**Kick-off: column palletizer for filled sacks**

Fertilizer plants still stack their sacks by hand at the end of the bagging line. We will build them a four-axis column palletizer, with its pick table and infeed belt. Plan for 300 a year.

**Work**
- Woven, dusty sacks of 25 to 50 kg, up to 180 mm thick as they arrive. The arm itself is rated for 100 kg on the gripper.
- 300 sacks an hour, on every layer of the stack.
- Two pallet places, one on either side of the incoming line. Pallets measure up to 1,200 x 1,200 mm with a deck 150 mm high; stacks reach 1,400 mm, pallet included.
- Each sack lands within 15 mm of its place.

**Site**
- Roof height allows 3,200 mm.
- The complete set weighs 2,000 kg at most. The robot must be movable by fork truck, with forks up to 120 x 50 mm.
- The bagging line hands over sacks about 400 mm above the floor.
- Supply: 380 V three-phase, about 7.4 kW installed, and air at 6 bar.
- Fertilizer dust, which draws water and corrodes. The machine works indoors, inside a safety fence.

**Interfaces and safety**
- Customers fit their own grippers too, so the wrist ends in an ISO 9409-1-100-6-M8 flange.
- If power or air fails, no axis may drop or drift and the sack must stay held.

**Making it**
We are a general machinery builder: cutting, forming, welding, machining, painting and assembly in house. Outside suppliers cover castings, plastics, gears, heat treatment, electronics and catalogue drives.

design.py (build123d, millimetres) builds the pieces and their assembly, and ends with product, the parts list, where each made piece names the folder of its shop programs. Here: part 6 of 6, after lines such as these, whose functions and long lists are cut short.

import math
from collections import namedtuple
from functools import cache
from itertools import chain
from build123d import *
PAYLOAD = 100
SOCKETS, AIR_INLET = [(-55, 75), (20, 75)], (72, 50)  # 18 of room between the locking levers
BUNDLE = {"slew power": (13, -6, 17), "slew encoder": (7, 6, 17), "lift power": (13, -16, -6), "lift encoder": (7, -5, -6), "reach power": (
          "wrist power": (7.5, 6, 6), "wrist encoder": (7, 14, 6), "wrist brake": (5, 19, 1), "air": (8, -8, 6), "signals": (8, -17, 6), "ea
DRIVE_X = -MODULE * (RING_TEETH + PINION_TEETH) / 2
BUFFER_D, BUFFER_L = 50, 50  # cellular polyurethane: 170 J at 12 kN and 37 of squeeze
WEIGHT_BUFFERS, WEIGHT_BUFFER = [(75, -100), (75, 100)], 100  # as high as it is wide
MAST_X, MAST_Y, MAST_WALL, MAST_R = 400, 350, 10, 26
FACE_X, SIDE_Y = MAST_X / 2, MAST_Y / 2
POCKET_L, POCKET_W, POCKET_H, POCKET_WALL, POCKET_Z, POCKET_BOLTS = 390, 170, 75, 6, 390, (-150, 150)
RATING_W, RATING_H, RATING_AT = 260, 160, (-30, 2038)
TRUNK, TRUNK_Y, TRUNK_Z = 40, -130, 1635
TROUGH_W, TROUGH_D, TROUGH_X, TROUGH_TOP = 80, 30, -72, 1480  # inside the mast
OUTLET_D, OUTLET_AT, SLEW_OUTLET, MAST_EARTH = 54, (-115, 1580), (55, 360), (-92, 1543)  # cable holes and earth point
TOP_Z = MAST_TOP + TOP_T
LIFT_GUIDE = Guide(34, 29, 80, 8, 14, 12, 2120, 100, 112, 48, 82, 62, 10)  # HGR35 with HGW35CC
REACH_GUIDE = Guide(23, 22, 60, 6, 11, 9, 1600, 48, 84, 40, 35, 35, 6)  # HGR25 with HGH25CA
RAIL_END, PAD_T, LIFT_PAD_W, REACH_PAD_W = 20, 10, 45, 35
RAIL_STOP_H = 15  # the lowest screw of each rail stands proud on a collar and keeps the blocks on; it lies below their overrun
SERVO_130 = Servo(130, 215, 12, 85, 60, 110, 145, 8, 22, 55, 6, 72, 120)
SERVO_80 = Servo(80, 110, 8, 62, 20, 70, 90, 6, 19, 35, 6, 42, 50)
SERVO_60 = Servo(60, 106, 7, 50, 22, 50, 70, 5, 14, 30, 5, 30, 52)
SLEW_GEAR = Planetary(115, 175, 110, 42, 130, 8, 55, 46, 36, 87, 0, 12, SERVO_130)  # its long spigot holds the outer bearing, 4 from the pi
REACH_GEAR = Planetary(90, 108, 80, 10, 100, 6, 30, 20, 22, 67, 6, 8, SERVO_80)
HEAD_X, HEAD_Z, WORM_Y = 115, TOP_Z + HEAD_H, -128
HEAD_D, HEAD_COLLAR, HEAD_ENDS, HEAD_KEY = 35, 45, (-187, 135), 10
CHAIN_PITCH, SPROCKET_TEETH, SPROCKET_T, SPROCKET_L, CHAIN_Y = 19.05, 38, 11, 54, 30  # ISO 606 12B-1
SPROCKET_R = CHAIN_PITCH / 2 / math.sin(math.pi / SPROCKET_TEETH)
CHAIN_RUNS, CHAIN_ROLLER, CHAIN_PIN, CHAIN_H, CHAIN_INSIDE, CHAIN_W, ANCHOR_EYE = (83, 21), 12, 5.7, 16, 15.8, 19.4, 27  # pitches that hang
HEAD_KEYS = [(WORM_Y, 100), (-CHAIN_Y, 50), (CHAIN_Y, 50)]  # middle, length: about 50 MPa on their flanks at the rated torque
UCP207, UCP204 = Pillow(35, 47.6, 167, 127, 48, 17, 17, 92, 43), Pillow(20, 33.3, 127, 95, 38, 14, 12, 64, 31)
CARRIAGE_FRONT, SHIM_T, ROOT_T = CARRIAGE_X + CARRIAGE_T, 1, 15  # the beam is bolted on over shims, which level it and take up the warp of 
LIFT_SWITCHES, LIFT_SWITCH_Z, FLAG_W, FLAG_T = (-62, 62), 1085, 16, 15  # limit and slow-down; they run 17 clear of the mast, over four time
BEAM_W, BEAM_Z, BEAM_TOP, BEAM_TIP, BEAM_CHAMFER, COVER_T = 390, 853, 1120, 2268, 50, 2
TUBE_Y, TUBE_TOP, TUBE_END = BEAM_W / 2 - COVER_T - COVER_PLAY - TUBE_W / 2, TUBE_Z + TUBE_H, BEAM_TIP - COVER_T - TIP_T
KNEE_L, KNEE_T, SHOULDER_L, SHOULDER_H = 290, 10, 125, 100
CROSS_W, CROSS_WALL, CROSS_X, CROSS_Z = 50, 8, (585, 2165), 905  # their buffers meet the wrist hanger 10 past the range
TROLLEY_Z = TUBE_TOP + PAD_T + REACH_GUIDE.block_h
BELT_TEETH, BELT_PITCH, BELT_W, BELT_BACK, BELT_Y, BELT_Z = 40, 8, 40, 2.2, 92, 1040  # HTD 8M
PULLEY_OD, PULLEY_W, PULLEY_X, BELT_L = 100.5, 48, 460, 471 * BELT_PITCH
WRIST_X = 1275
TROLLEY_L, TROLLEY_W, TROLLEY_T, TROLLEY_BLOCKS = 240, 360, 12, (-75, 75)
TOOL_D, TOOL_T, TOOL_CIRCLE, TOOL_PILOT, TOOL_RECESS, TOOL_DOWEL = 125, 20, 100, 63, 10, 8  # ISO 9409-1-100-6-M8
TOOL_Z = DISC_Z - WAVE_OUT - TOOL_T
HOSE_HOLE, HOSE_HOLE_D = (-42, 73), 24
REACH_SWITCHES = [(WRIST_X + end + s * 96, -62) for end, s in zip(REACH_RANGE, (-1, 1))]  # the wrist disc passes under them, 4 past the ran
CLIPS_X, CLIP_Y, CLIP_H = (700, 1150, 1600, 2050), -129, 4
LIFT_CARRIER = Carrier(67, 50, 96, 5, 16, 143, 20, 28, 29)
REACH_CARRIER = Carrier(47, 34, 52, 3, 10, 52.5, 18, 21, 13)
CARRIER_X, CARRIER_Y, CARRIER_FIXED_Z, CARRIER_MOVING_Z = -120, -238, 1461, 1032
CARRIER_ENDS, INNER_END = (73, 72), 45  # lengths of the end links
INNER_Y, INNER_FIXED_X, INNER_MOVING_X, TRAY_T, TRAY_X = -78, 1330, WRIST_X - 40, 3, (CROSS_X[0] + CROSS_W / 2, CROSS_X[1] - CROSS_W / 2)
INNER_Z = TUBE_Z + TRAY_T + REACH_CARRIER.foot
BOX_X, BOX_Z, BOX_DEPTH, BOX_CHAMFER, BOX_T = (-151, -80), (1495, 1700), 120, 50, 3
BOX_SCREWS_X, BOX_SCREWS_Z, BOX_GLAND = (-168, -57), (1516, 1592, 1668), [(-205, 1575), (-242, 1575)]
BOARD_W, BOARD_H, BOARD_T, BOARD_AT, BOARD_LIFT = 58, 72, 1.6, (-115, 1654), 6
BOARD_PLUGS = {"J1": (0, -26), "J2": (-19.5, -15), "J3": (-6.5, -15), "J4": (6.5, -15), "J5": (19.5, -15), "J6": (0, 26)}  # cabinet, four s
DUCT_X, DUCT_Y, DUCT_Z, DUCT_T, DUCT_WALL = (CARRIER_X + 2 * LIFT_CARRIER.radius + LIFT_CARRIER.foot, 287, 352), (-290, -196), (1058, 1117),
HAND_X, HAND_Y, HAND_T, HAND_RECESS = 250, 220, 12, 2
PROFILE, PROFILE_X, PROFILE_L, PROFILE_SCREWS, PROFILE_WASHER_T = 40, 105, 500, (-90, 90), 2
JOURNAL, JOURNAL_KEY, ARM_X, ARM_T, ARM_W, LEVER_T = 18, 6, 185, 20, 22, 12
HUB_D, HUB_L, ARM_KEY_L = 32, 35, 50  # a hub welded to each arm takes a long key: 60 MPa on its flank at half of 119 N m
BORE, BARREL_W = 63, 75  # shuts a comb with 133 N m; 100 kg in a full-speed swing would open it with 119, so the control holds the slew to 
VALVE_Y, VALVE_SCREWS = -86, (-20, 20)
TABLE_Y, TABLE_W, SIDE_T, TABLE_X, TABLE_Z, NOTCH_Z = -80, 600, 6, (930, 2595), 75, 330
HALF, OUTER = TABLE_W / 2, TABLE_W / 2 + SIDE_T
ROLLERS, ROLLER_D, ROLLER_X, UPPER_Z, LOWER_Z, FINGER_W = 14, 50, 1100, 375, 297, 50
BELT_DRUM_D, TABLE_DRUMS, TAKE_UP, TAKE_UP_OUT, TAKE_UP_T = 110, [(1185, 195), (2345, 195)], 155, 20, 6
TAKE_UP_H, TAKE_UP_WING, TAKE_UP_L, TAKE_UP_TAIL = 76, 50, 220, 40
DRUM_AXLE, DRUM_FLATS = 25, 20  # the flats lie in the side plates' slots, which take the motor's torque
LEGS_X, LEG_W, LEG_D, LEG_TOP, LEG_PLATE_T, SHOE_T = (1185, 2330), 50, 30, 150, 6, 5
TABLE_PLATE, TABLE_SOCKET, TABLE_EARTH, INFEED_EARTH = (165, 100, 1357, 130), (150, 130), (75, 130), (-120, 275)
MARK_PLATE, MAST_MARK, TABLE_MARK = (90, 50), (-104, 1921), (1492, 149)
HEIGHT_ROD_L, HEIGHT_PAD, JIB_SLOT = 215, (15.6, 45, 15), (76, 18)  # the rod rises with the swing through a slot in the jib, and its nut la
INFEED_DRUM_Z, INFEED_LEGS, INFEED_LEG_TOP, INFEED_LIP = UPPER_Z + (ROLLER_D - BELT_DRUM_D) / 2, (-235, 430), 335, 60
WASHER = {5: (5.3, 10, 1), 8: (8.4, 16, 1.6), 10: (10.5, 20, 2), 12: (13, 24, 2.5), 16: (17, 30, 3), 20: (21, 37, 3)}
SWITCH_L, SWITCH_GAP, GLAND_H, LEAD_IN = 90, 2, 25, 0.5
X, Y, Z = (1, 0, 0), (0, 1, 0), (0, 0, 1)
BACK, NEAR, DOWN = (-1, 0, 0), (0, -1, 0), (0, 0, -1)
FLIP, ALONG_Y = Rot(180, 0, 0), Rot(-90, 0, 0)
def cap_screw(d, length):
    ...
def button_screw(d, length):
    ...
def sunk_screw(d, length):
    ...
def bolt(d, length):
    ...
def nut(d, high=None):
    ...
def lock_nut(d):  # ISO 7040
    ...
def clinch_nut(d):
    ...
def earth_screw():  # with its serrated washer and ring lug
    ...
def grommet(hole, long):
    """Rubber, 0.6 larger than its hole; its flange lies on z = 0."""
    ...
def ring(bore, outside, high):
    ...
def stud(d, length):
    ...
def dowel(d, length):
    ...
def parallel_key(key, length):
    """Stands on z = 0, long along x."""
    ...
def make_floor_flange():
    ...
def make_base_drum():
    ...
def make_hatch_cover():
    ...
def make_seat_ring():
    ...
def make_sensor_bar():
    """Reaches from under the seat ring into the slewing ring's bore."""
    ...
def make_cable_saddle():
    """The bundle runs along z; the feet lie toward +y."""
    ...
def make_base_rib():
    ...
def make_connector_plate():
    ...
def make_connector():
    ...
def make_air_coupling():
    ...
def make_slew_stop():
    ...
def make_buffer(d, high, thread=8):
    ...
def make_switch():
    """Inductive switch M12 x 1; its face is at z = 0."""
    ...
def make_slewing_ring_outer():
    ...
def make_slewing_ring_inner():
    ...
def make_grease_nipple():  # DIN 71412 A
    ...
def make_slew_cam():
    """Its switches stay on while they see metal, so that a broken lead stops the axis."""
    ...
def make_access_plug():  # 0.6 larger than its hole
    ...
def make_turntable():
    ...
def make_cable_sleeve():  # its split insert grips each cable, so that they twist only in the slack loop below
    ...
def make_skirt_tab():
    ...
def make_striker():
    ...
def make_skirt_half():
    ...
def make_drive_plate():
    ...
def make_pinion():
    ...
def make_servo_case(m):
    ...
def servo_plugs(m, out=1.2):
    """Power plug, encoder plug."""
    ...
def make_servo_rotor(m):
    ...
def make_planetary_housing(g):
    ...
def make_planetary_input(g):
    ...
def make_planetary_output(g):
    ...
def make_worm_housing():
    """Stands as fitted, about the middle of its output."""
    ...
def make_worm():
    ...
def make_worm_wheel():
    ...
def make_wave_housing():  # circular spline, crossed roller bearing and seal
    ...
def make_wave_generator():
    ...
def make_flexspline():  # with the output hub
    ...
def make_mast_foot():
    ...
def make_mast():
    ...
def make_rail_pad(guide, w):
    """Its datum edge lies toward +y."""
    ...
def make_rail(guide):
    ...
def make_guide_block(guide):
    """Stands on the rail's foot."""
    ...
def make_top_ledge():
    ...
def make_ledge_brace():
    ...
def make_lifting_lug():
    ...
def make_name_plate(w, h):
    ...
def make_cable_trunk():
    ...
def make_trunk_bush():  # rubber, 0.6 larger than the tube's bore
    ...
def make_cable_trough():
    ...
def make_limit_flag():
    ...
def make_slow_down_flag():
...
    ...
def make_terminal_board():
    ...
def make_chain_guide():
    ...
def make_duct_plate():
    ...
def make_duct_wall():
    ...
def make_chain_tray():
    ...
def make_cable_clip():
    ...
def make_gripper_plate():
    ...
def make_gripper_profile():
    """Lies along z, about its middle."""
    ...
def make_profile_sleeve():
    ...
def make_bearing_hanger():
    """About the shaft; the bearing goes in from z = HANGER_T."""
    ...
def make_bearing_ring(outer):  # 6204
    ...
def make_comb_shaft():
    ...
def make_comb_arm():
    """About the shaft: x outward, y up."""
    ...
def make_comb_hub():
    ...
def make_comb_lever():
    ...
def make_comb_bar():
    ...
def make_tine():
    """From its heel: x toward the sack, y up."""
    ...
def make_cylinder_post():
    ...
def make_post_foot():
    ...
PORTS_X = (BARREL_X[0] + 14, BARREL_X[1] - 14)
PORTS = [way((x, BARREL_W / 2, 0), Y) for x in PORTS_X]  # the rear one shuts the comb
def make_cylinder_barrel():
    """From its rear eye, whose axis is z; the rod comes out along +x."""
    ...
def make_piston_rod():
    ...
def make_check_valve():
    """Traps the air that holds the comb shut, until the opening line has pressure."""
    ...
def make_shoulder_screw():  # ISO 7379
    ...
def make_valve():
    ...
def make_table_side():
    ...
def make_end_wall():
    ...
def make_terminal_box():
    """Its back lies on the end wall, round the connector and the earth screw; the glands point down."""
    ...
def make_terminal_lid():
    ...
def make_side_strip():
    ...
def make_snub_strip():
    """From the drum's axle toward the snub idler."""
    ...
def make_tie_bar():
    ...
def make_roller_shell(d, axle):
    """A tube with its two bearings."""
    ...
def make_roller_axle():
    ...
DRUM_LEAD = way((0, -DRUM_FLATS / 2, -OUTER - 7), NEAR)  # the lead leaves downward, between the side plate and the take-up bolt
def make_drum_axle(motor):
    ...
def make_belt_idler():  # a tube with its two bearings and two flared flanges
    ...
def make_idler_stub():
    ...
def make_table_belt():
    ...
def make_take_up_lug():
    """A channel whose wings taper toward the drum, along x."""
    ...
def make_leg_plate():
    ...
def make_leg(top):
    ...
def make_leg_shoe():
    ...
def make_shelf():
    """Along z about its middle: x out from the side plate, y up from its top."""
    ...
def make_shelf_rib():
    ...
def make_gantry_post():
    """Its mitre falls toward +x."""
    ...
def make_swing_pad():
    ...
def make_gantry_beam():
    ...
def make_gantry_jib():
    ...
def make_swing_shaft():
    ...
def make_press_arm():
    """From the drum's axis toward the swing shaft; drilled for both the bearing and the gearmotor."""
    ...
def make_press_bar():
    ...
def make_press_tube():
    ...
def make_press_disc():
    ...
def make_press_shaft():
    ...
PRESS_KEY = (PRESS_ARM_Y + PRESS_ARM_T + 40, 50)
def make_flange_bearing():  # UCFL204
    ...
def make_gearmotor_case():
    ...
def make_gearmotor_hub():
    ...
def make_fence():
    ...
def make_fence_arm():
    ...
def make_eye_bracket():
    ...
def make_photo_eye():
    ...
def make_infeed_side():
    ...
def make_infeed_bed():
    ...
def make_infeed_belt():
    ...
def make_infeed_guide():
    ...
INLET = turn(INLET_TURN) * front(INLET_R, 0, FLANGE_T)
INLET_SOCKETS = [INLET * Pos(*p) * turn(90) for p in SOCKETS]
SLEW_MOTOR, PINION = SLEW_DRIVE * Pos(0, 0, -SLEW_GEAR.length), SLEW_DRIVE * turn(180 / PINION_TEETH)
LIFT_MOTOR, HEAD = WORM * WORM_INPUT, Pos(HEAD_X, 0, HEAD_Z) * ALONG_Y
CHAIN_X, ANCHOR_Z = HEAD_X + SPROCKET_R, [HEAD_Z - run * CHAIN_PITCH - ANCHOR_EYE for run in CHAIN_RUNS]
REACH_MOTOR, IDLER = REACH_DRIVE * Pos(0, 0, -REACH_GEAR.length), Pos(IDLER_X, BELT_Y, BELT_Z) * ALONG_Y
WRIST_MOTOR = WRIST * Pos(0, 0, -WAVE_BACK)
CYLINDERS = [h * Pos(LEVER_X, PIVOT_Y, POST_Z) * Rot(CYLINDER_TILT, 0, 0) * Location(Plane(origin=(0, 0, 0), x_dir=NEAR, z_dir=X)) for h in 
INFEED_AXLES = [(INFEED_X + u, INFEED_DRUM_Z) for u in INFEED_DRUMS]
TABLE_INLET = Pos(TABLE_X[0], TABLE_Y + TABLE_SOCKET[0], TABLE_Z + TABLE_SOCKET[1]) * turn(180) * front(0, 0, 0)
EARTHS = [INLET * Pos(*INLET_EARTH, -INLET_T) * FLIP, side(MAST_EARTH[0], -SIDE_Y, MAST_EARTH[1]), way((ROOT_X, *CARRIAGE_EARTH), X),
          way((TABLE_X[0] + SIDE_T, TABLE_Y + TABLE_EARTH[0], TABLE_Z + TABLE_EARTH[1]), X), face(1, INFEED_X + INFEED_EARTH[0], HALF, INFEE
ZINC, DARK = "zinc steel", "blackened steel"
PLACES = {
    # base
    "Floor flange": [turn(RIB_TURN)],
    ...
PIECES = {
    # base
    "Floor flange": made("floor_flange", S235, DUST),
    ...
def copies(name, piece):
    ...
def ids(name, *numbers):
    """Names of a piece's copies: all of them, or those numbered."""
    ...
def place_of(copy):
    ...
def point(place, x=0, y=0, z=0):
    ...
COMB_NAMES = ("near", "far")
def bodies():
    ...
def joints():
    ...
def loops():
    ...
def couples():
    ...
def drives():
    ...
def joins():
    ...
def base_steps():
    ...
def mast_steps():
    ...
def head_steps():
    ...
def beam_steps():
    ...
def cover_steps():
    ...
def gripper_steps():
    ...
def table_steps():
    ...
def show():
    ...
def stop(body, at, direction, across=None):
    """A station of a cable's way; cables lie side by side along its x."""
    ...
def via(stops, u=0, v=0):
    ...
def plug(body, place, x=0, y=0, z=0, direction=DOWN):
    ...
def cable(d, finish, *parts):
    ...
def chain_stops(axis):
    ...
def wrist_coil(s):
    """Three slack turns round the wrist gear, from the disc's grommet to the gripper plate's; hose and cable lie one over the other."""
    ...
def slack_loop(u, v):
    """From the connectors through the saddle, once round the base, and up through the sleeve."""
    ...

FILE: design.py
def cables():
    power, signal, air, green = "black rubber", "#2c2e31 rubber", "#1b1b1b plastic", "#7fa82c plastic"
    socket = lambda k, u, direction=DOWN: plug("base", INLET_SOCKETS[k], u, 0, -14, direction)
    motor = lambda body, place, m, k: plug(body, place, *servo_plugs(m)[k], NEAR)
    board = lambda name, direction=Z: plug("turret", place_of("Terminal board-1"), *BOARD_PLUGS[name], BOARD_T + 1, direction)
    switch = lambda body, copy, direction=Z: plug(body, place_of(copy), z=SWITCH_L + 8, direction=direction)
    earth = lambda body, k, direction: plug(body, EARTHS[k], z=6, direction=direction)
    bundled = lambda name, finish, source, *rest: cable(BUNDLE[name][0], finish, source, slack_loop(*BUNDLE[name][1:]), *rest)
    trough_y = MAST_WALL + TROUGH_D / 2 - SIDE_Y
    riser = [stop("turret", (-35, -75, 338), (-0.5, -1, 0), (-1, 0.5, 0)), *[stop("turret", (TROUGH_X, trough_y, z), Z, BACK) for z in (POCKET_Z, TROUGH_TOP)],
             stop("turret", (OUTLET_AT[0], MAST_WALL / 2 - SIDE_Y, OUTLET_AT[1]), (0, -1, 0.35), BACK)]
    risen = lambda name, finish, source, *rest: bundled(name, finish, source, via(riser, *BUNDLE[name][1:]), *rest)
    to_slew = [stop("turret", (-85, 45, 335), (-1, 0.3, 0), (-0.3, -1, 0)), stop("turret", (MAST_WALL / 2 - FACE_X, *SLEW_OUTLET), (-1, 0.3, 0.5), (-0.3, -1, 0))]
    glands = [[stop("turret", (BOX_X[0] + x, y, z), BACK) for x in (12, -GLAND_H)] for y, z in BOX_GLAND]
    trunk = [stop("turret", (-FACE_X - TRUNK / 2, TRUNK_Y, z), Z, Y) for z in (TRUNK_Z, TOP_Z)]
    duct_z = sum(DUCT_Z) / 2
    hang = [stop("turret", (CARRIER_X, CARRIER_Y, BOX_Z[0] + 20), DOWN, X), *chain_stops("lift"), stop("beam", (DUCT_X[0] + 4, CARRIER_Y, duct_z), X, DOWN),
            stop("beam", (315, -BEAM_W / 2, duct_z - 2), Y, DOWN)]
    tray = [stop("beam", (345, INNER_Y, 1020), (0.5, 0.3, -1), (-1, 0, -0.5)), stop("beam", (PULLEY_X, INNER_Y, 972), X, DOWN), stop("beam", (CROSS_X[0], INNER_Y, 972), X, DOWN)]
    drag = [stop("beam", (x, INNER_Y, INNER_Z), X, Z) for x in (780, INNER_FIXED_X - INNER_END)] + chain_stops("reach") + [
        stop("trolley", (INNER_MOVING_X - INNER_END, INNER_Y, INNER_Z + 2 * REACH_CARRIER.radius), BACK, DOWN)]
    to_trolley = lambda u, v, lane: via(hang, u, v) + via(tray, 0, -lane) + via(drag, 0, lane)  # side by side on the reach chain's pin line
    over = lambda v: via([stop("trolley", (WRIST_X - 142 - v, -60, 1022), (0, 0.3, 1)), stop("trolley", (WRIST_X - 100, -25, 1062 + v), (1, 0.6, 0)),
                          *[stop("trolley", (WRIST_X - 60, v, z), DOWN) for z in (TROLLEY_Z + TROLLEY_T, 965)]])
    across = lambda v: via([stop("trolley", (WRIST_X - 118 + v, -20, 962), (0, 1, -0.4)), stop("trolley", (WRIST_X - 85 + v, 62, 900), (0.6, 0.5, -1))])
    valve = place_of("Gripper valve-1")
    hoses = [cable(6, air, plug("gripper", valve, x, 24, 14, Y), via([stop("gripper", (WRIST_X + s * 30 + x, -118, 700), (s, 0.6, -1)), stop("gripper", (WRIST_X + s * 115, y, 658), (s, 0, -0.2))]),
                   plug(f"{name} barrel", place, port, BARREL_W / 2 + 12, 0, NEAR))
             for name, place, s in zip(COMB_NAMES, CYLINDERS, (1, -1)) for x, port in zip((-10, 10), PORTS_X) for y in [point(place, port)[1] * 0.9]]
    pilots = [cable(4, air, plug(f"{name} barrel", place * PORTS[1], z=12, direction=Z), plug(f"{name} barrel", place, sum(PORTS_X) / 2, BARREL_W / 2 + 45, 0, BACK), plug(f"{name} barrel", place * PORTS[0], z=24))
              for name, place in zip(COMB_NAMES, CYLINDERS)]
    reeds = [cable(3, signal, plug("gripper", valve, 76 * s, 0, 16, (s, 0, 0)), via([stop("gripper", (WRIST_X + s * 82, VALVE_Y + 8, 708), DOWN), stop("gripper", (WRIST_X + s * 125, 0, 672), (s, 1, 0))]),
                   plug(f"{name} barrel", place, 120, BARREL_W / 2 - 2, 0, NEAR))
             for name, place, s in zip(COMB_NAMES, CYLINDERS, (1, -1))]
    # the conveyors' cables are tied to their side plates; the ties are left off
    entry = lambda k: via([("base", PLACES["Terminal gland"][k] * Pos(0, 0, z) * FLIP) for z in (GLAND_H + 15, GLAND_H, -12)])
    under = lambda k: via([stop("base", (TABLE_X[0] + 100, PLACES["Terminal gland"][k].position.Y, 65), BACK)]) + entry(k)
    table = lambda x, y, k, u: via([stop("base", (x - 90, y, 70), BACK)] if x > TABLE_X[0] + 400 else []) + under(k) + plug("base", TABLE_INLET, -u, 0, -14, Z)
    drop = lambda s, x, out, *heights: via([*[stop("base", (x, TABLE_Y + s * out, z), DOWN) for z in heights], stop("base", (x, TABLE_Y + s * HALF, TABLE_Z - 14), (0, -s, 0))])
    over_head = [stop("turret", (CHAIN_X, 0, HEAD_Z), Z, Y), stop("head shaft", (HEAD_X, 0, HEAD_Z + SPROCKET_R), BACK, Y), stop("turret", (HEAD_X - SPROCKET_R, 0, HEAD_Z), DOWN, Y)]
    cord_z = BELT_Z - PULLEY_OD / 2 - BELT_BACK / 2
    return [
        bundled("slew power", power, socket(0, -24), via(to_slew, -8), via([stop("turret", (DRIVE_X + 25, 128, 500), (-0.5, 0, 1))]), motor("turret", SLEW_MOTOR, SERVO_130, 0)),
        bundled("slew encoder", signal, socket(1, -24), via(to_slew, 4), via([stop("turret", (DRIVE_X + 35, 120, 590), (-0.2, 0, 1))]), motor("turret", SLEW_MOTOR, SERVO_130, 1)),
        risen("lift power", power, socket(0, -10), via(glands[1]), via(trunk, -4), via([stop("turret", (-150, TRUNK_Y - 14, TOP_Z + 36), X)]), motor("turret", LIFT_MOTOR, SERVO_130, 0)),
        risen("lift encoder", signal, socket(1, -14), via(glands[0]), via(trunk, 8), motor("turret", LIFT_MOTOR, SERVO_130, 1)),
        risen("reach power", power, socket(0, 4), via(hang, -10, 0), motor("beam", REACH_MOTOR, SERVO_80, 0)),
        risen("reach encoder", signal, socket(1, -4), via(hang, -12, -11), motor("beam", REACH_MOTOR, SERVO_80, 1)),
        risen("wrist power", power, socket(0, 16), to_trolley(11, -11, 15), over(8), motor("trolley", WRIST_MOTOR, SERVO_60, 0)),
        risen("wrist encoder", signal, socket(1, 6), to_trolley(-4, -11, 1), over(-8), motor("trolley", WRIST_MOTOR, SERVO_60, 1)),
        risen("air", air, plug("base", INLET, *AIR_INLET, -12), to_trolley(11, 0, -14.5), across(0), wrist_coil(-1), via([stop("gripper", (WRIST_X - 15, 10, 712), NEAR)]), plug("gripper", valve, 0, -24, 14, Y)),
        risen("signals", signal, socket(1, 16), board("J1", DOWN)),
        cable(6, signal, board("J6"), to_trolley(1, 0, -6.5), across(-10), wrist_coil(1), via([stop("gripper", (WRIST_X - 60, 10, 715), NEAR)]), plug("gripper", valve, -60, -11, 16, Y)),
        *[cable(4, signal, board(name), via(hang, u, 11), via([stop("beam", (350, y - 45, LIFT_SWITCH_Z + 12), (0.3, 1, 0))]), switch("beam", copy, DOWN))
          for name, u, y, copy in zip(("J2", "J3"), (-14, -8), LIFT_SWITCHES, ("Lift limit switch-1", "Lift slow-down switch-1"))],
        cable(4, signal, board("J4"), via(hang, 4, 11), via(tray, 0, 23), switch("beam", "Reach limit switch-1", DOWN)),
        cable(4, signal, board("J5"), via(hang, 10, 11), via(tray, 0, -28), via([stop("beam", (x, CLIP_Y, TUBE_TOP + CLIP_H), X) for x in CLIPS_X]),
              via([stop("beam", (REACH_SWITCHES[1][0], -92, TUBE_TOP + 10), Y)]), switch("beam", "Reach limit switch-2", DOWN)),
        *[cable(4, signal, switch("base", f"{name} switch-1"), via([stop("base", (-195, 140, 135), (0, 1, 0))], v=6 * k), socket(1, 26 - 3 * k, Z))
          for k, name in enumerate(("Home", "Slow-down", "Slew limit"))],
        *hoses, *pilots, *reeds,
        *[cable(8, power, plug("base", place_of(copy) * DRUM_LEAD, direction=Z), drop(1, x + 80, OUTER + 25, z - 70), table(x + 80, TABLE_Y + 200 + u, k, u))
          for copy, (x, z), k, u in zip(ids("Drum motor stator"), (TABLE_DRUMS[0], INFEED_AXLES[0]), (5, 4), (22, 11))],
        cable(8, power, plug("press swing", place_of("Press gearmotor case-1"), 150, -28, 88, Z), drop(1, 2160, OUTER + 115, 440), table(2160, TABLE_Y + 190, 3, 0)),
        *[cable(4, signal, plug("base", place, 0, -22, 20, NEAR), drop(-1, place.position.X, OUTER + 10, 250, 150), table(place.position.X, TABLE_Y - 200, k, u))
          for place, k, u in zip(PLACES["Photo eye"], (1, 2), (-18, -10))],
        cable(5, green, socket(0, 26), earth("base", 0, DOWN)),
        risen("earth", green, earth("base", 0, Z), earth("turret", 1, DOWN)),
        cable(5, green, earth("turret", 1, Z), via(hang, -2, 11), earth("beam", 2, DOWN)),
        cable(5, green, plug("base", TABLE_INLET, 26, 0, -14), earth("base", 3, DOWN)),
        cable(5, green, earth("base", 4, Z), via([stop("base", (x, TABLE_Y + y, 90), BACK) for x, y in ((TABLE_X[1], HALF - 60), (TABLE_X[0] + 300, 40))]), under(0), earth("base", 3, DOWN)),
        risen("wrist brake", power, socket(0, 21), to_trolley(3.5, -11, 8), over(0), motor("trolley", WRIST_MOTOR, SERVO_60, 0)),
        # the two hoist chains between their connecting links, as round as their rollers, and the steel cord of the reach belt
        *[cable(CHAIN_ROLLER, DARK, plug("beam", front_link, y=CHAIN_PITCH, direction=Y), via(over_head, y), plug("counterweight", back_link, y=CHAIN_PITCH, direction=NEAR))
          for y, front_link, back_link in zip((-CHAIN_Y, CHAIN_Y), PLACES["Connecting link"], PLACES["Connecting link"][2:])],
        cable(1, "steel", via([stop("trolley", (WRIST_X, BELT_Y, cord_z), BACK), stop("beam", (PULLEY_X + 30, BELT_Y, cord_z), BACK), stop("pulley", (PULLEY_X, BELT_Y, cord_z), BACK)])),
    ]


if __name__ == "__main__":
    assembly = Compound(children=[
        *copies("Floor flange", make_floor_flange()),  # Floor flange
        *copies("Base drum", make_base_drum()),  # Base drum
        *copies("Seat ring", make_seat_ring()),  # Seat ring
        *copies("Base rib", make_base_rib()),  # Base rib
        *copies("Connector plate", make_connector_plate()),  # Connector plate
        *copies("Slew stop", make_slew_stop()),  # Slew stop
        *copies("Power connector", make_connector()),  # Power connector
        *copies("Signal connector", make_connector()),  # Signal connector
        *copies("Connector", make_connector()),  # Connector
        *copies("Connector screw", cap_screw(4, 10)),  # Connector screw
        *copies("Air coupling", make_air_coupling()),  # Air coupling
        *copies("Hatch cover", make_hatch_cover()),  # Hatch cover
        *copies("Hatch screw", button_screw(6, 12)),  # Hatch screw
        *copies("Anchor stud", stud(20, 70)),  # Anchor stud
        *copies("Anchor nut", nut(20)),  # Anchor nut
        *copies("Cable saddle", make_cable_saddle()),  # Cable saddle
        *copies("Saddle screw", cap_screw(6, 16)),  # Saddle screw
        *copies("Earth screw", earth_screw()),  # Earth screw
        *copies("Slew buffer", make_buffer(BUFFER_D, BUFFER_L)),  # Slew buffer
        *copies("Sensor bar", make_sensor_bar()),  # Sensor bar
        *copies("Sensor bar screw", cap_screw(6, 16)),  # Sensor bar screw
        *copies("Slew limit switch", make_switch()),  # Slew limit switch
        *copies("Slow-down switch", make_switch()),  # Slow-down switch
        *copies("Home switch", make_switch()),  # Home switch
        *copies("Home switch nut", nut(12, 6)),  # Home switch nut
        *copies("Slewing ring outer", make_slewing_ring_outer()),  # Slewing ring outer
        *copies("Slewing ring inner", make_slewing_ring_inner()),  # Slewing ring inner
        *copies("Outer ring screw", cap_screw(16, 65)),  # Outer ring screw
        *copies("Inner ring screw", cap_screw(16, 80)),  # Inner ring screw
        *copies("Grease nipple", make_grease_nipple()),  # Grease nipple
        *copies("Turntable", make_turntable()),  # Turntable
        *copies("Slew cam", make_slew_cam()),  # Slew cam
        *copies("Cam screw, thread lock", sunk_screw(6, 20)),  # Cam screw, thread lock
        *copies("Cable sleeve", make_cable_sleeve()),  # Cable sleeve
        *copies("Sleeve screw", cap_screw(5, 16)),  # Sleeve screw
        *copies("Skirt tab", make_skirt_tab()),  # Skirt tab
        *copies("Striker", make_striker()),  # Striker
        *copies("Skirt half", make_skirt_half()),  # Skirt half
        *copies("Skirt screw, thread lock", button_screw(5, 10)),  # Skirt screw, thread lock
        *copies("Drive plate", make_drive_plate()),  # Drive plate
        *copies("Drive plate washer", ring(*WASHER[12])),  # Drive plate washer
        *copies("Drive plate screw", cap_screw(12, 40)),  # Drive plate screw
        *copies("Slew reducer housing", make_planetary_housing(SLEW_GEAR)),  # Slew reducer housing
        *copies("Slew reducer input", make_planetary_input(SLEW_GEAR)),  # Slew reducer input
        *copies("Slew reducer output", make_planetary_output(SLEW_GEAR)),  # Slew reducer output
        *copies("Slew reducer screw", cap_screw(8, 30)),  # Slew reducer screw
        *copies("Pinion", make_pinion()),  # Pinion
        *copies("Pinion washer", ring(13.5, 54, 4)),  # Pinion washer
        *copies("Pinion screw, thread lock", bolt(12, 25)),  # Pinion screw, thread lock
        *copies("Slew motor case", make_servo_case(SERVO_130)),  # Slew motor case
        *copies("Slew motor rotor", make_servo_rotor(SERVO_130)),  # Slew motor rotor
        *copies("Slew motor screw", cap_screw(8, 25)),  # Slew motor screw
        *copies("Weight buffer", make_buffer(WEIGHT_BUFFER, WEIGHT_BUFFER, 12)),  # Weight buffer
        *copies("Mast foot", make_mast_foot()),  # Mast foot
        *copies("Mast dowel", dowel(20, 35)),  # Mast dowel
        *copies("Mast bolt", bolt(16, 35)),  # Mast bolt
        *copies("Mast", make_mast()),  # Mast
        *copies("Lift rail pad", make_rail_pad(LIFT_GUIDE, LIFT_PAD_W)),  # Lift rail pad
        *copies("Top ledge", make_top_ledge()),  # Top ledge
        *copies("Ledge brace", make_ledge_brace()),  # Ledge brace
        *copies("Lifting lug", make_lifting_lug()),  # Lifting lug
        *copies("Cable trunk", make_cable_trunk()),  # Cable trunk
        *copies("Trunk bush", make_trunk_bush()),  # Trunk bush
        *copies("Mast grommet", grommet(OUTLET_D, MAST_WALL)),  # Mast grommet
        *copies("Access plug", make_access_plug()),  # Access plug
        *copies("Cable trough", make_cable_trough()),  # Cable trough
        *copies("Limit flag", make_limit_flag()),  # Limit flag
        *copies("Slow-down flag", make_slow_down_flag()),  # Slow-down flag
        *copies("Bottom stop", make_bottom_stop()),  # Bottom stop
        *copies("Top stop", make_top_stop()),  # Top stop
        *copies("Top buffer", make_buffer(BUFFER_D, BUFFER_L)),  # Top buffer
        *copies("Rating plate", make_name_plate(RATING_W, RATING_H)),  # Rating plate
        *copies("Pocket pad", make_pocket_pad()),  # Pocket pad
        *copies("Fork pocket", make_fork_pocket()),  # Fork pocket
        *copies("Pocket bar", make_pocket_bar()),  # Pocket bar
        *copies("Pocket bolt, thread lock", bolt(16, 40)),  # Pocket bolt, thread lock
        *copies("Lift rail", make_rail(LIFT_GUIDE)),  # Lift rail
        *copies("Lift rail screw", cap_screw(8, 25)),  # Lift rail screw
        *copies("Rail stop collar", ring(8.4, 13, RAIL_STOP_H)),  # Rail stop collar
        *copies("Rail stop screw", cap_screw(8, 40)),  # Rail stop screw
        *copies("Lift block", make_guide_block(LIFT_GUIDE)),  # Lift block
        *copies("Weight end", make_weight_end()),  # Weight end
        *copies("Weight slab", make_weight_slab()),  # Weight slab
        *copies("Tie rod", stud(16, 580)),  # Tie rod
        *copies("Tie rod nut", nut(16)),  # Tie rod nut
        *copies("Guide wheel", make_guide_wheel()),  # Guide wheel
        *copies("Wheel pin", dowel(12, 60)),  # Wheel pin
        *copies("Weight anchor", make_chain_anchor()),  # Weight anchor
        *copies("Weight anchor nut", nut(12)),  # Weight anchor nut
        *copies("Top plate", make_top_plate()),  # Top plate
        *copies("Top bolt", bolt(12, 45)),  # Top bolt
        *copies("Top nut", nut(12)),  # Top nut
        *copies("Worm gearbox housing", make_worm_housing()),  # Worm gearbox housing
        *copies("Worm", make_worm()),  # Worm
        *copies("Worm wheel", make_worm_wheel()),  # Worm wheel
        *copies("Gearbox screw", sunk_screw(10, 25)),  # Gearbox screw
        *copies("Gearbox sole", make_gearbox_sole()),  # Gearbox sole
        *copies("Sole washer", ring(*WASHER[10])),  # Sole washer
        *copies("Sole screw, thread lock", cap_screw(10, 25)),  # Sole screw, thread lock
        *copies("Lift motor case", make_servo_case(SERVO_130)),  # Lift motor case
        *copies("Lift motor rotor", make_servo_rotor(SERVO_130)),  # Lift motor rotor
        *copies("Lift motor screw", cap_screw(8, 25)),  # Lift motor screw
        *copies("Head shaft", make_head_shaft()),  # Head shaft
        *copies("Gearbox key", parallel_key(HEAD_KEY, HEAD_KEYS[0][1])),  # Gearbox key
        *copies("Sprocket key", parallel_key(HEAD_KEY, HEAD_KEYS[1][1])),  # Sprocket key
        *copies("Sprocket", make_sprocket()),  # Sprocket
        *copies("Sprocket set screw", stud(8, 16)),  # Sprocket set screw
        *copies("Head shaft washer", ring(13.5, 44, 4)),  # Head shaft washer
        *copies("Head shaft screw, thread lock", bolt(12, 25)),  # Head shaft screw, thread lock
        *copies("Bearing riser", make_bearing_riser()),  # Bearing riser
        *copies("Head bearing housing", make_pillow_block(UCP207)),  # Head bearing housing
        *copies("Head bearing insert", make_bearing_insert(UCP207)),  # Head bearing insert
        *copies("Head bearing set screw", stud(5, 8)),  # Head bearing set screw
        *copies("Head bearing washer", ring(*WASHER[12])),  # Head bearing washer
        *copies("Head bearing screw", cap_screw(12, 80)),  # Head bearing screw
        *copies("Hood band", make_hood_band()),  # Hood band
        *copies("Hood cheek", make_hood_cheek()),  # Hood cheek
        *copies("Hood screw", button_screw(6, 12)),  # Hood screw
        *copies("Carriage plate", make_carriage_plate()),  # Carriage plate
        *copies("Carriage screw", cap_screw(10, 30)),  # Carriage screw
        *copies("Stop bar", make_stop_bar()),  # Stop bar
        *copies("Lift buffer", make_buffer(BUFFER_D, BUFFER_L)),  # Lift buffer
        *copies("Chain lug", make_chain_lug()),  # Chain lug
        *copies("Buffer lug", make_buffer_lug()),  # Buffer lug
        *copies("Carriage anchor", make_chain_anchor()),  # Carriage anchor
        *copies("Anchor lock nut", nut(12)),  # Anchor lock nut
        *copies("Anchor load nut", nut(12)),  # Anchor load nut
        *copies("Connecting link", make_connecting_link()),  # Connecting link
        *copies("Lift limit switch", make_switch()),  # Lift limit switch
        *copies("Lift slow-down switch", make_switch()),  # Lift slow-down switch
        *copies("Lift switch nut", nut(12, 6)),  # Lift switch nut
        *copies("Root plate", make_root_plate()),  # Root plate
        *copies("Root shim", ring(13, 24, SHIM_T)),  # Root shim
        *copies("Root screw, thread lock", cap_screw(12, 30)),  # Root screw, thread lock
        *copies("Root dowel", dowel(12, 30)),  # Root dowel
        *copies("Beam tube", make_beam_tube()),  # Beam tube
        *copies("Cross member", make_cross_member()),  # Cross member
        *copies("Knee doubler", make_doubler(KNEE_L)),  # Knee doubler
        *copies("Shoulder doubler", make_doubler(SHOULDER_L)),  # Shoulder doubler
        *copies("Knee", make_knee()),  # Knee
        *copies("Shoulder gusset", make_shoulder_gusset()),  # Shoulder gusset
        *copies("Tip plate", make_tip_plate()),  # Tip plate
        *copies("Reach rail pad", make_rail_pad(REACH_GUIDE, REACH_PAD_W)),  # Reach rail pad
        *copies("Motor bracket", make_motor_bracket()),  # Motor bracket
        *copies("Idler bracket", make_idler_bracket()),  # Idler bracket
        *copies("Tension lug", make_tension_lug()),  # Tension lug
        *copies("Chain tray", make_chain_tray()),  # Chain tray
        *copies("Tray nut", clinch_nut(5)),  # Tray nut
        *copies("Cable clip", make_cable_clip()),  # Cable clip
        *copies("Duct plate", make_duct_plate()),  # Duct plate
        *copies("Duct wall", make_duct_wall()),  # Duct wall
        *copies("Duct nut", clinch_nut(5)),  # Duct nut
        *copies("Bellows", make_bellows()),  # Bellows
        *copies("Bellows top screw", cap_screw(5, 25)),  # Bellows top screw
        *copies("Bellows foot screw", button_screw(5, 12)),  # Bellows foot screw
        *copies("Beam cover", make_beam_cover()),  # Beam cover
        *copies("Beam cap", make_beam_cap()),  # Beam cap
        *copies("Cover screw", button_screw(5, 10)),  # Cover screw
        *copies("Grease lid", make_grease_lid()),  # Grease lid
        *copies("Lid screw", button_screw(5, 12)),  # Lid screw
        *copies("Lid nut", lock_nut(5)),  # Lid nut
        *copies("Reach rail", make_rail(REACH_GUIDE)),  # Reach rail
        *copies("Reach rail screw", cap_screw(6, 20)),  # Reach rail screw
        *copies("Reach block", make_guide_block(REACH_GUIDE)),  # Reach block
        *copies("Reach buffer", make_buffer(BUFFER_D, BUFFER_L)),  # Reach buffer
        *copies("Reach limit switch", make_switch()),  # Reach limit switch
        *copies("Reach switch nut", nut(12, 6)),  # Reach switch nut
        *copies("Reach reducer housing", make_planetary_housing(REACH_GEAR)),  # Reach reducer housing
        *copies("Reach reducer input", make_planetary_input(REACH_GEAR)),  # Reach reducer input
        *copies("Reach reducer output", make_planetary_output(REACH_GEAR)),  # Reach reducer output
        *copies("Reach reducer screw", cap_screw(6, 25)),  # Reach reducer screw
        *copies("Reach motor case", make_servo_case(SERVO_80)),  # Reach motor case
        *copies("Reach motor rotor", make_servo_rotor(SERVO_80)),  # Reach motor rotor
        *copies("Reach motor screw", cap_screw(6, 20)),  # Reach motor screw
        *copies("Drive pulley", make_pulley()),  # Drive pulley
        *copies("Pulley washer", ring(9, 28, 3)),  # Pulley washer
        *copies("Pulley screw, thread lock", cap_screw(8, 20)),  # Pulley screw, thread lock
        *copies("Idler pulley", make_pulley(idler=True)),  # Idler pulley
        *copies("Idler sleeve", make_idler_sleeve()),  # Idler sleeve
        *copies("Tension block", make_tension_block()),  # Tension block
        *copies("Idler screw", cap_screw(16, 90)),  # Idler screw
        *copies("Tension screw", bolt(8, 25)),  # Tension screw
        *copies("Reach belt", make_reach_belt()),  # Reach belt
        *copies("Trolley plate", make_trolley_plate()),  # Trolley plate
        *copies("Trolley screw", cap_screw(6, 20)),  # Trolley screw
        *copies("Belt clamp", make_clamp_jaw()),  # Belt clamp
        *copies("Clamp plate", make_clamp_plate()),  # Clamp plate
        *copies("Clamp screw", cap_screw(6, 40)),  # Clamp screw
        *copies("Hanger flange", make_hanger_flange()),  # Hanger flange
        *copies("Wrist hanger", make_wrist_hanger()),  # Wrist hanger
        *copies("Wrist disc", make_wrist_disc()),  # Wrist disc
        *copies("Wrist guard", make_wrist_guard()),  # Wrist guard
        *copies("Wrist grommet", grommet(HOSE_HOLE_D, HAND_T)),  # Wrist grommet
        *copies("Hanger screw", cap_screw(8, 25)),  # Hanger screw
        *copies("Hanger dowel", dowel(8, 20)),  # Hanger dowel
        *copies("Wrist gear housing", make_wave_housing()),  # Wrist gear housing
        *copies("Wave generator", make_wave_generator()),  # Wave generator
        *copies("Flexspline", make_flexspline()),  # Flexspline
        *copies("Wrist gear screw", cap_screw(6, 25)),  # Wrist gear screw
        *copies("Wrist motor case", make_servo_case(SERVO_60)),  # Wrist motor case
        *copies("Wrist motor rotor", make_servo_rotor(SERVO_60)),  # Wrist motor rotor
        *copies("Wrist motor screw", cap_screw(5, 16)),  # Wrist motor screw
        *copies("Tool flange", make_tool_flange()),  # Tool flange
        *copies("Tool flange screw", cap_screw(8, 20)),  # Tool flange screw
        *copies("Tool dowel", dowel(8, 20)),  # Tool dowel
        *copies("Gripper plate", make_gripper_plate()),  # Gripper plate
        *copies("Gripper screw", cap_screw(8, 25)),  # Gripper screw
        *copies("Gripper profile", make_gripper_profile()),  # Gripper profile
        *copies("Profile sleeve", make_profile_sleeve()),  # Profile sleeve
        *copies("Profile washer", ring(8.4, 24, PROFILE_WASHER_T)),  # Profile washer
        *copies("Profile screw, thread lock", cap_screw(8, 55)),  # Profile screw, thread lock
        *copies("Bearing hanger", make_bearing_hanger()),  # Bearing hanger
        *copies("Bearing hanger screw, thread lock", cap_screw(8, 55)),  # Bearing hanger screw, thread lock
        *copies("Comb bearing outer", make_bearing_ring(True)),  # Comb bearing outer
        *copies("Comb bearing inner", make_bearing_ring(False)),  # Comb bearing inner
        *copies("Comb shaft", make_comb_shaft()),  # Comb shaft
        *copies("Arm key", parallel_key(JOURNAL_KEY, ARM_KEY_L)),  # Arm key
        *copies("Lever key", parallel_key(JOURNAL_KEY, ARM_KEY_L)),  # Lever key
        *copies("Comb lever", make_comb_lever()),  # Comb lever
        *copies("Comb arm", make_comb_arm()),  # Comb arm
        *copies("Comb hub", make_comb_hub()),  # Comb hub
        *copies("Comb washer", ring(6.6, 22, 2)),  # Comb washer
        *copies("Comb shaft screw, thread lock", cap_screw(6, 16)),  # Comb shaft screw, thread lock
        *copies("Comb bar", make_comb_bar()),  # Comb bar
        *copies("Bar screw", cap_screw(8, 30)),  # Bar screw
        *copies("Tine", make_tine()),  # Tine
        *copies("Tine screw", button_screw(6, 16)),  # Tine screw
        *copies("Cylinder post", make_cylinder_post()),  # Cylinder post
        *copies("Post foot", make_post_foot()),  # Post foot
        *copies("Post screw, thread lock", cap_screw(8, 55)),  # Post screw, thread lock
        *copies("Post washer", ring(6.6, 22, 2)),  # Post washer
        *copies("Post end screw, thread lock", cap_screw(6, 12)),  # Post end screw, thread lock

        *copies("Cylinder barrel", make_cylinder_barrel()),  # Cylinder barrel
        *copies("Piston rod", make_piston_rod()),  # Piston rod
        *copies("Check valve", make_check_valve()),  # Check valve
        *copies("Clevis screw", make_shoulder_screw()),  # Clevis screw
        *copies("Clevis nut", lock_nut(10)),  # Clevis nut
        *copies("Gripper valve", make_valve()),  # Gripper valve
        *copies("Valve screw", cap_screw(4, 40)),  # Valve screw
        *copies("Box hanger", make_box_hanger()),  # Box hanger
        *copies("Box nut", clinch_nut(5)),  # Box nut
        *copies("Box side", make_box_side()),  # Box side
        *copies("Box band", make_box_band()),  # Box band
        *copies("Box hanger screw, thread lock", cap_screw(6, 12)),  # Box hanger screw, thread lock
        *copies("Box screw, thread lock", cap_screw(6, 12)),  # Box screw, thread lock
        *copies("Box gland", make_gland(16)),  # Box gland
        *copies("Gland nut", nut(16, 8)),  # Gland nut
        *copies("Power gland", make_gland(20)),  # Power gland
        *copies("Power gland nut", nut(20, 10)),  # Power gland nut
        *copies("Terminal board", make_terminal_board()),  # Terminal board
        *copies("Board spacer", ring(3.2, 6, BOARD_LIFT)),  # Board spacer
        *copies("Board screw", cap_screw(3, 12)),  # Board screw
        *copies("Chain guide", make_chain_guide()),  # Chain guide
        *copies("Lift chain fixed end", make_carrier_end(LIFT_CARRIER, CARRIER_ENDS[0], False)),  # Lift chain fixed end
        *copies("Lift chain link", make_carrier_link(LIFT_CARRIER)),  # Lift chain link
        *copies("Lift chain moving end", make_carrier_end(LIFT_CARRIER, CARRIER_ENDS[1], True)),  # Lift chain moving end
        *copies("Lift chain end pin", make_carrier_pin(LIFT_CARRIER)),  # Lift chain end pin
        *copies("Lift chain pin", make_carrier_pin(LIFT_CARRIER)),  # Lift chain pin
        *copies("Lift chain fixed screw", button_screw(5, 12)),  # Lift chain fixed screw
        *copies("Lift chain moving screw", button_screw(5, 12)),  # Lift chain moving screw
        *copies("Reach chain fixed end", make_carrier_end(REACH_CARRIER, INNER_END, False)),  # Reach chain fixed end
        *copies("Reach chain link", make_carrier_link(REACH_CARRIER)),  # Reach chain link
        *copies("Reach chain moving end", make_carrier_end(REACH_CARRIER, INNER_END, True)),  # Reach chain moving end
        *copies("Reach chain pin", make_carrier_pin(REACH_CARRIER)),  # Reach chain pin
        *copies("Reach chain fixed screw", button_screw(5, 12)),  # Reach chain fixed screw
        *copies("Reach chain moving screw", button_screw(5, 12)),  # Reach chain moving screw
        *copies("Table side", make_table_side()),  # Table side
        *copies("End wall", make_end_wall()),  # End wall
        *copies("End wall screw", button_screw(6, 12)),  # End wall screw
        *copies("End bumper", make_buffer(30, 15)),  # End bumper
        *copies("Terminal box", make_terminal_box()),  # Terminal box
        *copies("Terminal box screw", cap_screw(5, 10)),  # Terminal box screw
        *copies("Terminal gland", make_gland(16)),  # Terminal gland
        *copies("Terminal lid", make_terminal_lid()),  # Terminal lid
        *copies("Terminal lid screw", cap_screw(5, 16)),  # Terminal lid screw
        *copies("Side strip", make_side_strip()),  # Side strip
        *copies("Snub strip", make_snub_strip()),  # Snub strip
        *copies("Tie bar", make_tie_bar()),  # Tie bar
        *copies("Roller shell", make_roller_shell(ROLLER_D, 15)),  # Roller shell
        *copies("Roller axle", make_roller_axle()),  # Roller axle
        *copies("Belt idler", make_belt_idler()),  # Belt idler
        *copies("Idler stub", make_idler_stub()),  # Idler stub
        *copies("Roller screw, thread lock", button_screw(8, 16)),  # Roller screw, thread lock
        *copies("Strip screw", button_screw(8, 20)),  # Strip screw
        *copies("Strip nut", nut(8)),  # Strip nut
        *copies("Drum motor shell", make_roller_shell(BELT_DRUM_D, DRUM_AXLE)),  # Drum motor shell
        *copies("Drum motor stator", make_drum_axle(True)),  # Drum motor stator
        *copies("Idler drum shell", make_roller_shell(BELT_DRUM_D, DRUM_AXLE)),  # Idler drum shell
        *copies("Idler drum axle", make_drum_axle(False)),  # Idler drum axle
        *copies("Table belt", make_table_belt()),  # Table belt
        *copies("Take-up lug", make_take_up_lug()),  # Take-up lug
        *copies("Take-up bolt", stud(10, TAKE_UP_L)),  # Take-up bolt
        *copies("Take-up nut", nut(10)),  # Take-up nut
        *copies("Take-up outer nut", nut(10)),  # Take-up outer nut
        *copies("Leg plate", make_leg_plate()),  # Leg plate
        *copies("Table leg", make_leg(LEG_TOP)),  # Table leg
        *copies("Infeed leg", make_leg(INFEED_LEG_TOP)),  # Infeed leg
        *copies("Leg shoe", make_leg_shoe()),  # Leg shoe
        *copies("Shoe stud", stud(10, 20)),  # Shoe stud
        *copies("Shoe nut", nut(10)),  # Shoe nut
        *copies("Leg screw", button_screw(6, 12)),  # Leg screw
        *copies("Table plate", make_name_plate(*TABLE_PLATE[:2])),  # Table plate
        *copies("Mark plate", make_name_plate(*MARK_PLATE)),  # Mark plate
        *copies("Eye bracket", make_eye_bracket()),  # Eye bracket
        *copies("Eye screw", button_screw(8, 25)),  # Eye screw
        *copies("Photo eye", make_photo_eye()),  # Photo eye
        *copies("Photo eye nut", nut(12, 6)),  # Photo eye nut
        *copies("Shelf", make_shelf()),  # Shelf
        *copies("Shelf rib", make_shelf_rib()),  # Shelf rib
        *copies("Gantry post", make_gantry_post()),  # Gantry post
        *copies("Gantry beam", make_gantry_beam()),  # Gantry beam
        *copies("Gantry jib", make_gantry_jib()),  # Gantry jib
        *copies("Swing pad", make_swing_pad()),  # Swing pad
        *copies("Swing bearing", make_pillow_block(UCP204)),  # Swing bearing
        *copies("Swing bearing insert", make_bearing_insert(UCP204)),  # Swing bearing insert
        *copies("Swing set screw", stud(5, 5)),  # Swing set screw
        *copies("Swing bearing washer", ring(*WASHER[10])),  # Swing bearing washer
        *copies("Swing bearing screw", cap_screw(10, 30)),  # Swing bearing screw
        *copies("Swing shaft", make_swing_shaft()),  # Swing shaft
        *copies("Press arm", make_press_arm()),  # Press arm
        *copies("Press bar", make_press_bar()),  # Press bar
        *copies("Height rod", stud(16, HEIGHT_ROD_L)),  # Height rod
        *copies("Height nut", nut(16, 8)),  # Height nut
        *copies("Height buffer", ring(*HEIGHT_PAD)),  # Height buffer
        *copies("Height washer", ring(17, 50, 3)),  # Height washer
        *copies("Height lock nut", lock_nut(16)),  # Height lock nut
        *copies("Press tube", make_press_tube()),  # Press tube
        *copies("Press disc", make_press_disc()),  # Press disc
        *copies("Press shaft", make_press_shaft()),  # Press shaft
        *copies("Press key", parallel_key(6, PRESS_KEY[1])),  # Press key
        *copies("Press bearing housing", make_flange_bearing()),  # Press bearing housing
        *copies("Press bearing insert", make_bearing_insert(UCP204)),  # Press bearing insert
        *copies("Press bearing set screw", stud(5, 5)),  # Press bearing set screw
        *copies("Press bearing washer", ring(*WASHER[10])),  # Press bearing washer
        *copies("Press bearing screw", cap_screw(10, 25)),  # Press bearing screw
        *copies("Press gearmotor case", make_gearmotor_case()),  # Press gearmotor case
        *copies("Press gearmotor hub", make_gearmotor_hub()),  # Press gearmotor hub
        *copies("Press gearmotor screw", bolt(6, 20)),  # Press gearmotor screw
        *copies("Fence", make_fence()),  # Fence
        *copies("Fence arm", make_fence_arm()),  # Fence arm
        *copies("Fence rod", stud(12, 205)),  # Fence rod
        *copies("Fence nut", nut(12)),  # Fence nut
        *copies("Infeed side", make_infeed_side()),  # Infeed side
        *copies("Infeed bed", make_infeed_bed()),  # Infeed bed
        *copies("Bed nut", clinch_nut(6)),  # Bed nut
        *copies("Bed screw", button_screw(6, 16)),  # Bed screw
        *copies("Infeed belt", make_infeed_belt()),  # Infeed belt
        *copies("Infeed guide", make_infeed_guide()),  # Infeed guide
        *copies("Guide screw", cap_screw(6, 8)),  # Guide screw
    ])

    product = {
        "name": "column palletizing robot",
        "yearly": 300,
        "pieces": PIECES,
        "bodies": bodies(),
        "joins": joins(),
        "joints": joints(),
        "loops": loops(),
        "stops": [{"joint": "press swing", "at": 0, "between": ["Height buffer-1", "Gantry jib-1"]}],
        "couples": couples(),
        "drives": drives(),
        "tools": [{"on": "Tool flange-1", "at": [WRIST_X, 0, TOOL_Z], "payload_kg": PAYLOAD}],
        "slings": [["Bellows-1", "turret", "beam"]],
        # The robot works inside a fence. Rails, each behind its breaker in the control cabinet, whose two-channel stop circuit brakes the axes, cuts the drives and lets all four brakes close:
        #   380 V 3~, 32 A (18 A rated in all), power connector: slew drive 6 A (18 A peak), cable 1, and lift drive 8 A (24 A peak), cable 3, both 4G2.5 with a brake pair, 13 across, on 40 A contacts;
        #       reach drive 2.5 A (7.5 A peak), cable 5, 4G0.75 with a brake pair, 11 across, and wrist drive 1.5 A (4.5 A peak), cable 7, 4G0.75 alone, 7.5 across, both on 16 A contacts;
        #       all cables in the reach chain are TPE chain cables, good for a radius of 5 diameters, and get 7 or more
        #   24 V 4 A, power connector: from each drive's brake output, a pair in cables 1 and 3 (1 A each) and 5 (0.4 A); the wrist's brake (0.4 A) has cable 37, 2 x 0.5; all on 10 A contacts
        #   5 V 0.2 A from each drive, signal connector: absolute encoders of slew, lift, reach and wrist, shielded cables 2, 4, 6 and 8
        #   24 V 0.5 A, signal connector: cable 10 to the terminal board; from it, PLC outputs for both valve coils and inputs for the two reed switches,
        #       cables 11, 25 and 26; home switch, cable 16;
        #       lift limit, lift slow-down and both reach limit switches, cables 12 to 15, normally closed, through the board to the stop circuit, which trips at a limit,
        #       and over 200 mm/s in the lift's end zones: a broken lead or lost supply reads the same;
        #       slow-down and slew limit switch, cables 17 and 18, to the stop circuit, which trips over 30 deg/s outside the fast zone, and at the limit
        #   380 V 3~, 3 A, the table's connector, from contactors: drum motors, cables 27 and 28; press motor, cable 29, cables 30 and 31; all through glands into the terminal box
        #   protective earth, 6 mm2, from the power connector and the table's: cables 32 to 36 to base, mast, beam, table and infeed; each motor has its own earth core
        #   air, 6 bar: hose 9 to the valve, hoses 19 to 22 to the cylinders, hoses 23 and 24 to the pilots of the check valves
        "cables": cables(),
        "order": list(chain(base_steps(), mast_steps(), head_steps(), beam_steps(), cover_steps(), table_steps(), gripper_steps())),
        "show": show(),
        "stands": False,
        "mounted": ["Floor flange-1", *ids("Leg shoe")],
        "carries": [{"on": ids("Tine"), "newtons": 9.81 * PAYLOAD}],
        "tolerances": {"together": [["Turntable", "Mast foot"], ["Carriage plate", "Root plate"], ["Hanger flange", "Trolley plate"]]},
        "spec": {
            "grams": 1700000,  # an estimate: 1420 kg of robot and 280 kg of conveyors
            "volts": 380,
            "watts": 7400,
            "mates": [["Tool flange-1", f"PCD {TOOL_CIRCLE}"]],
        },
    }
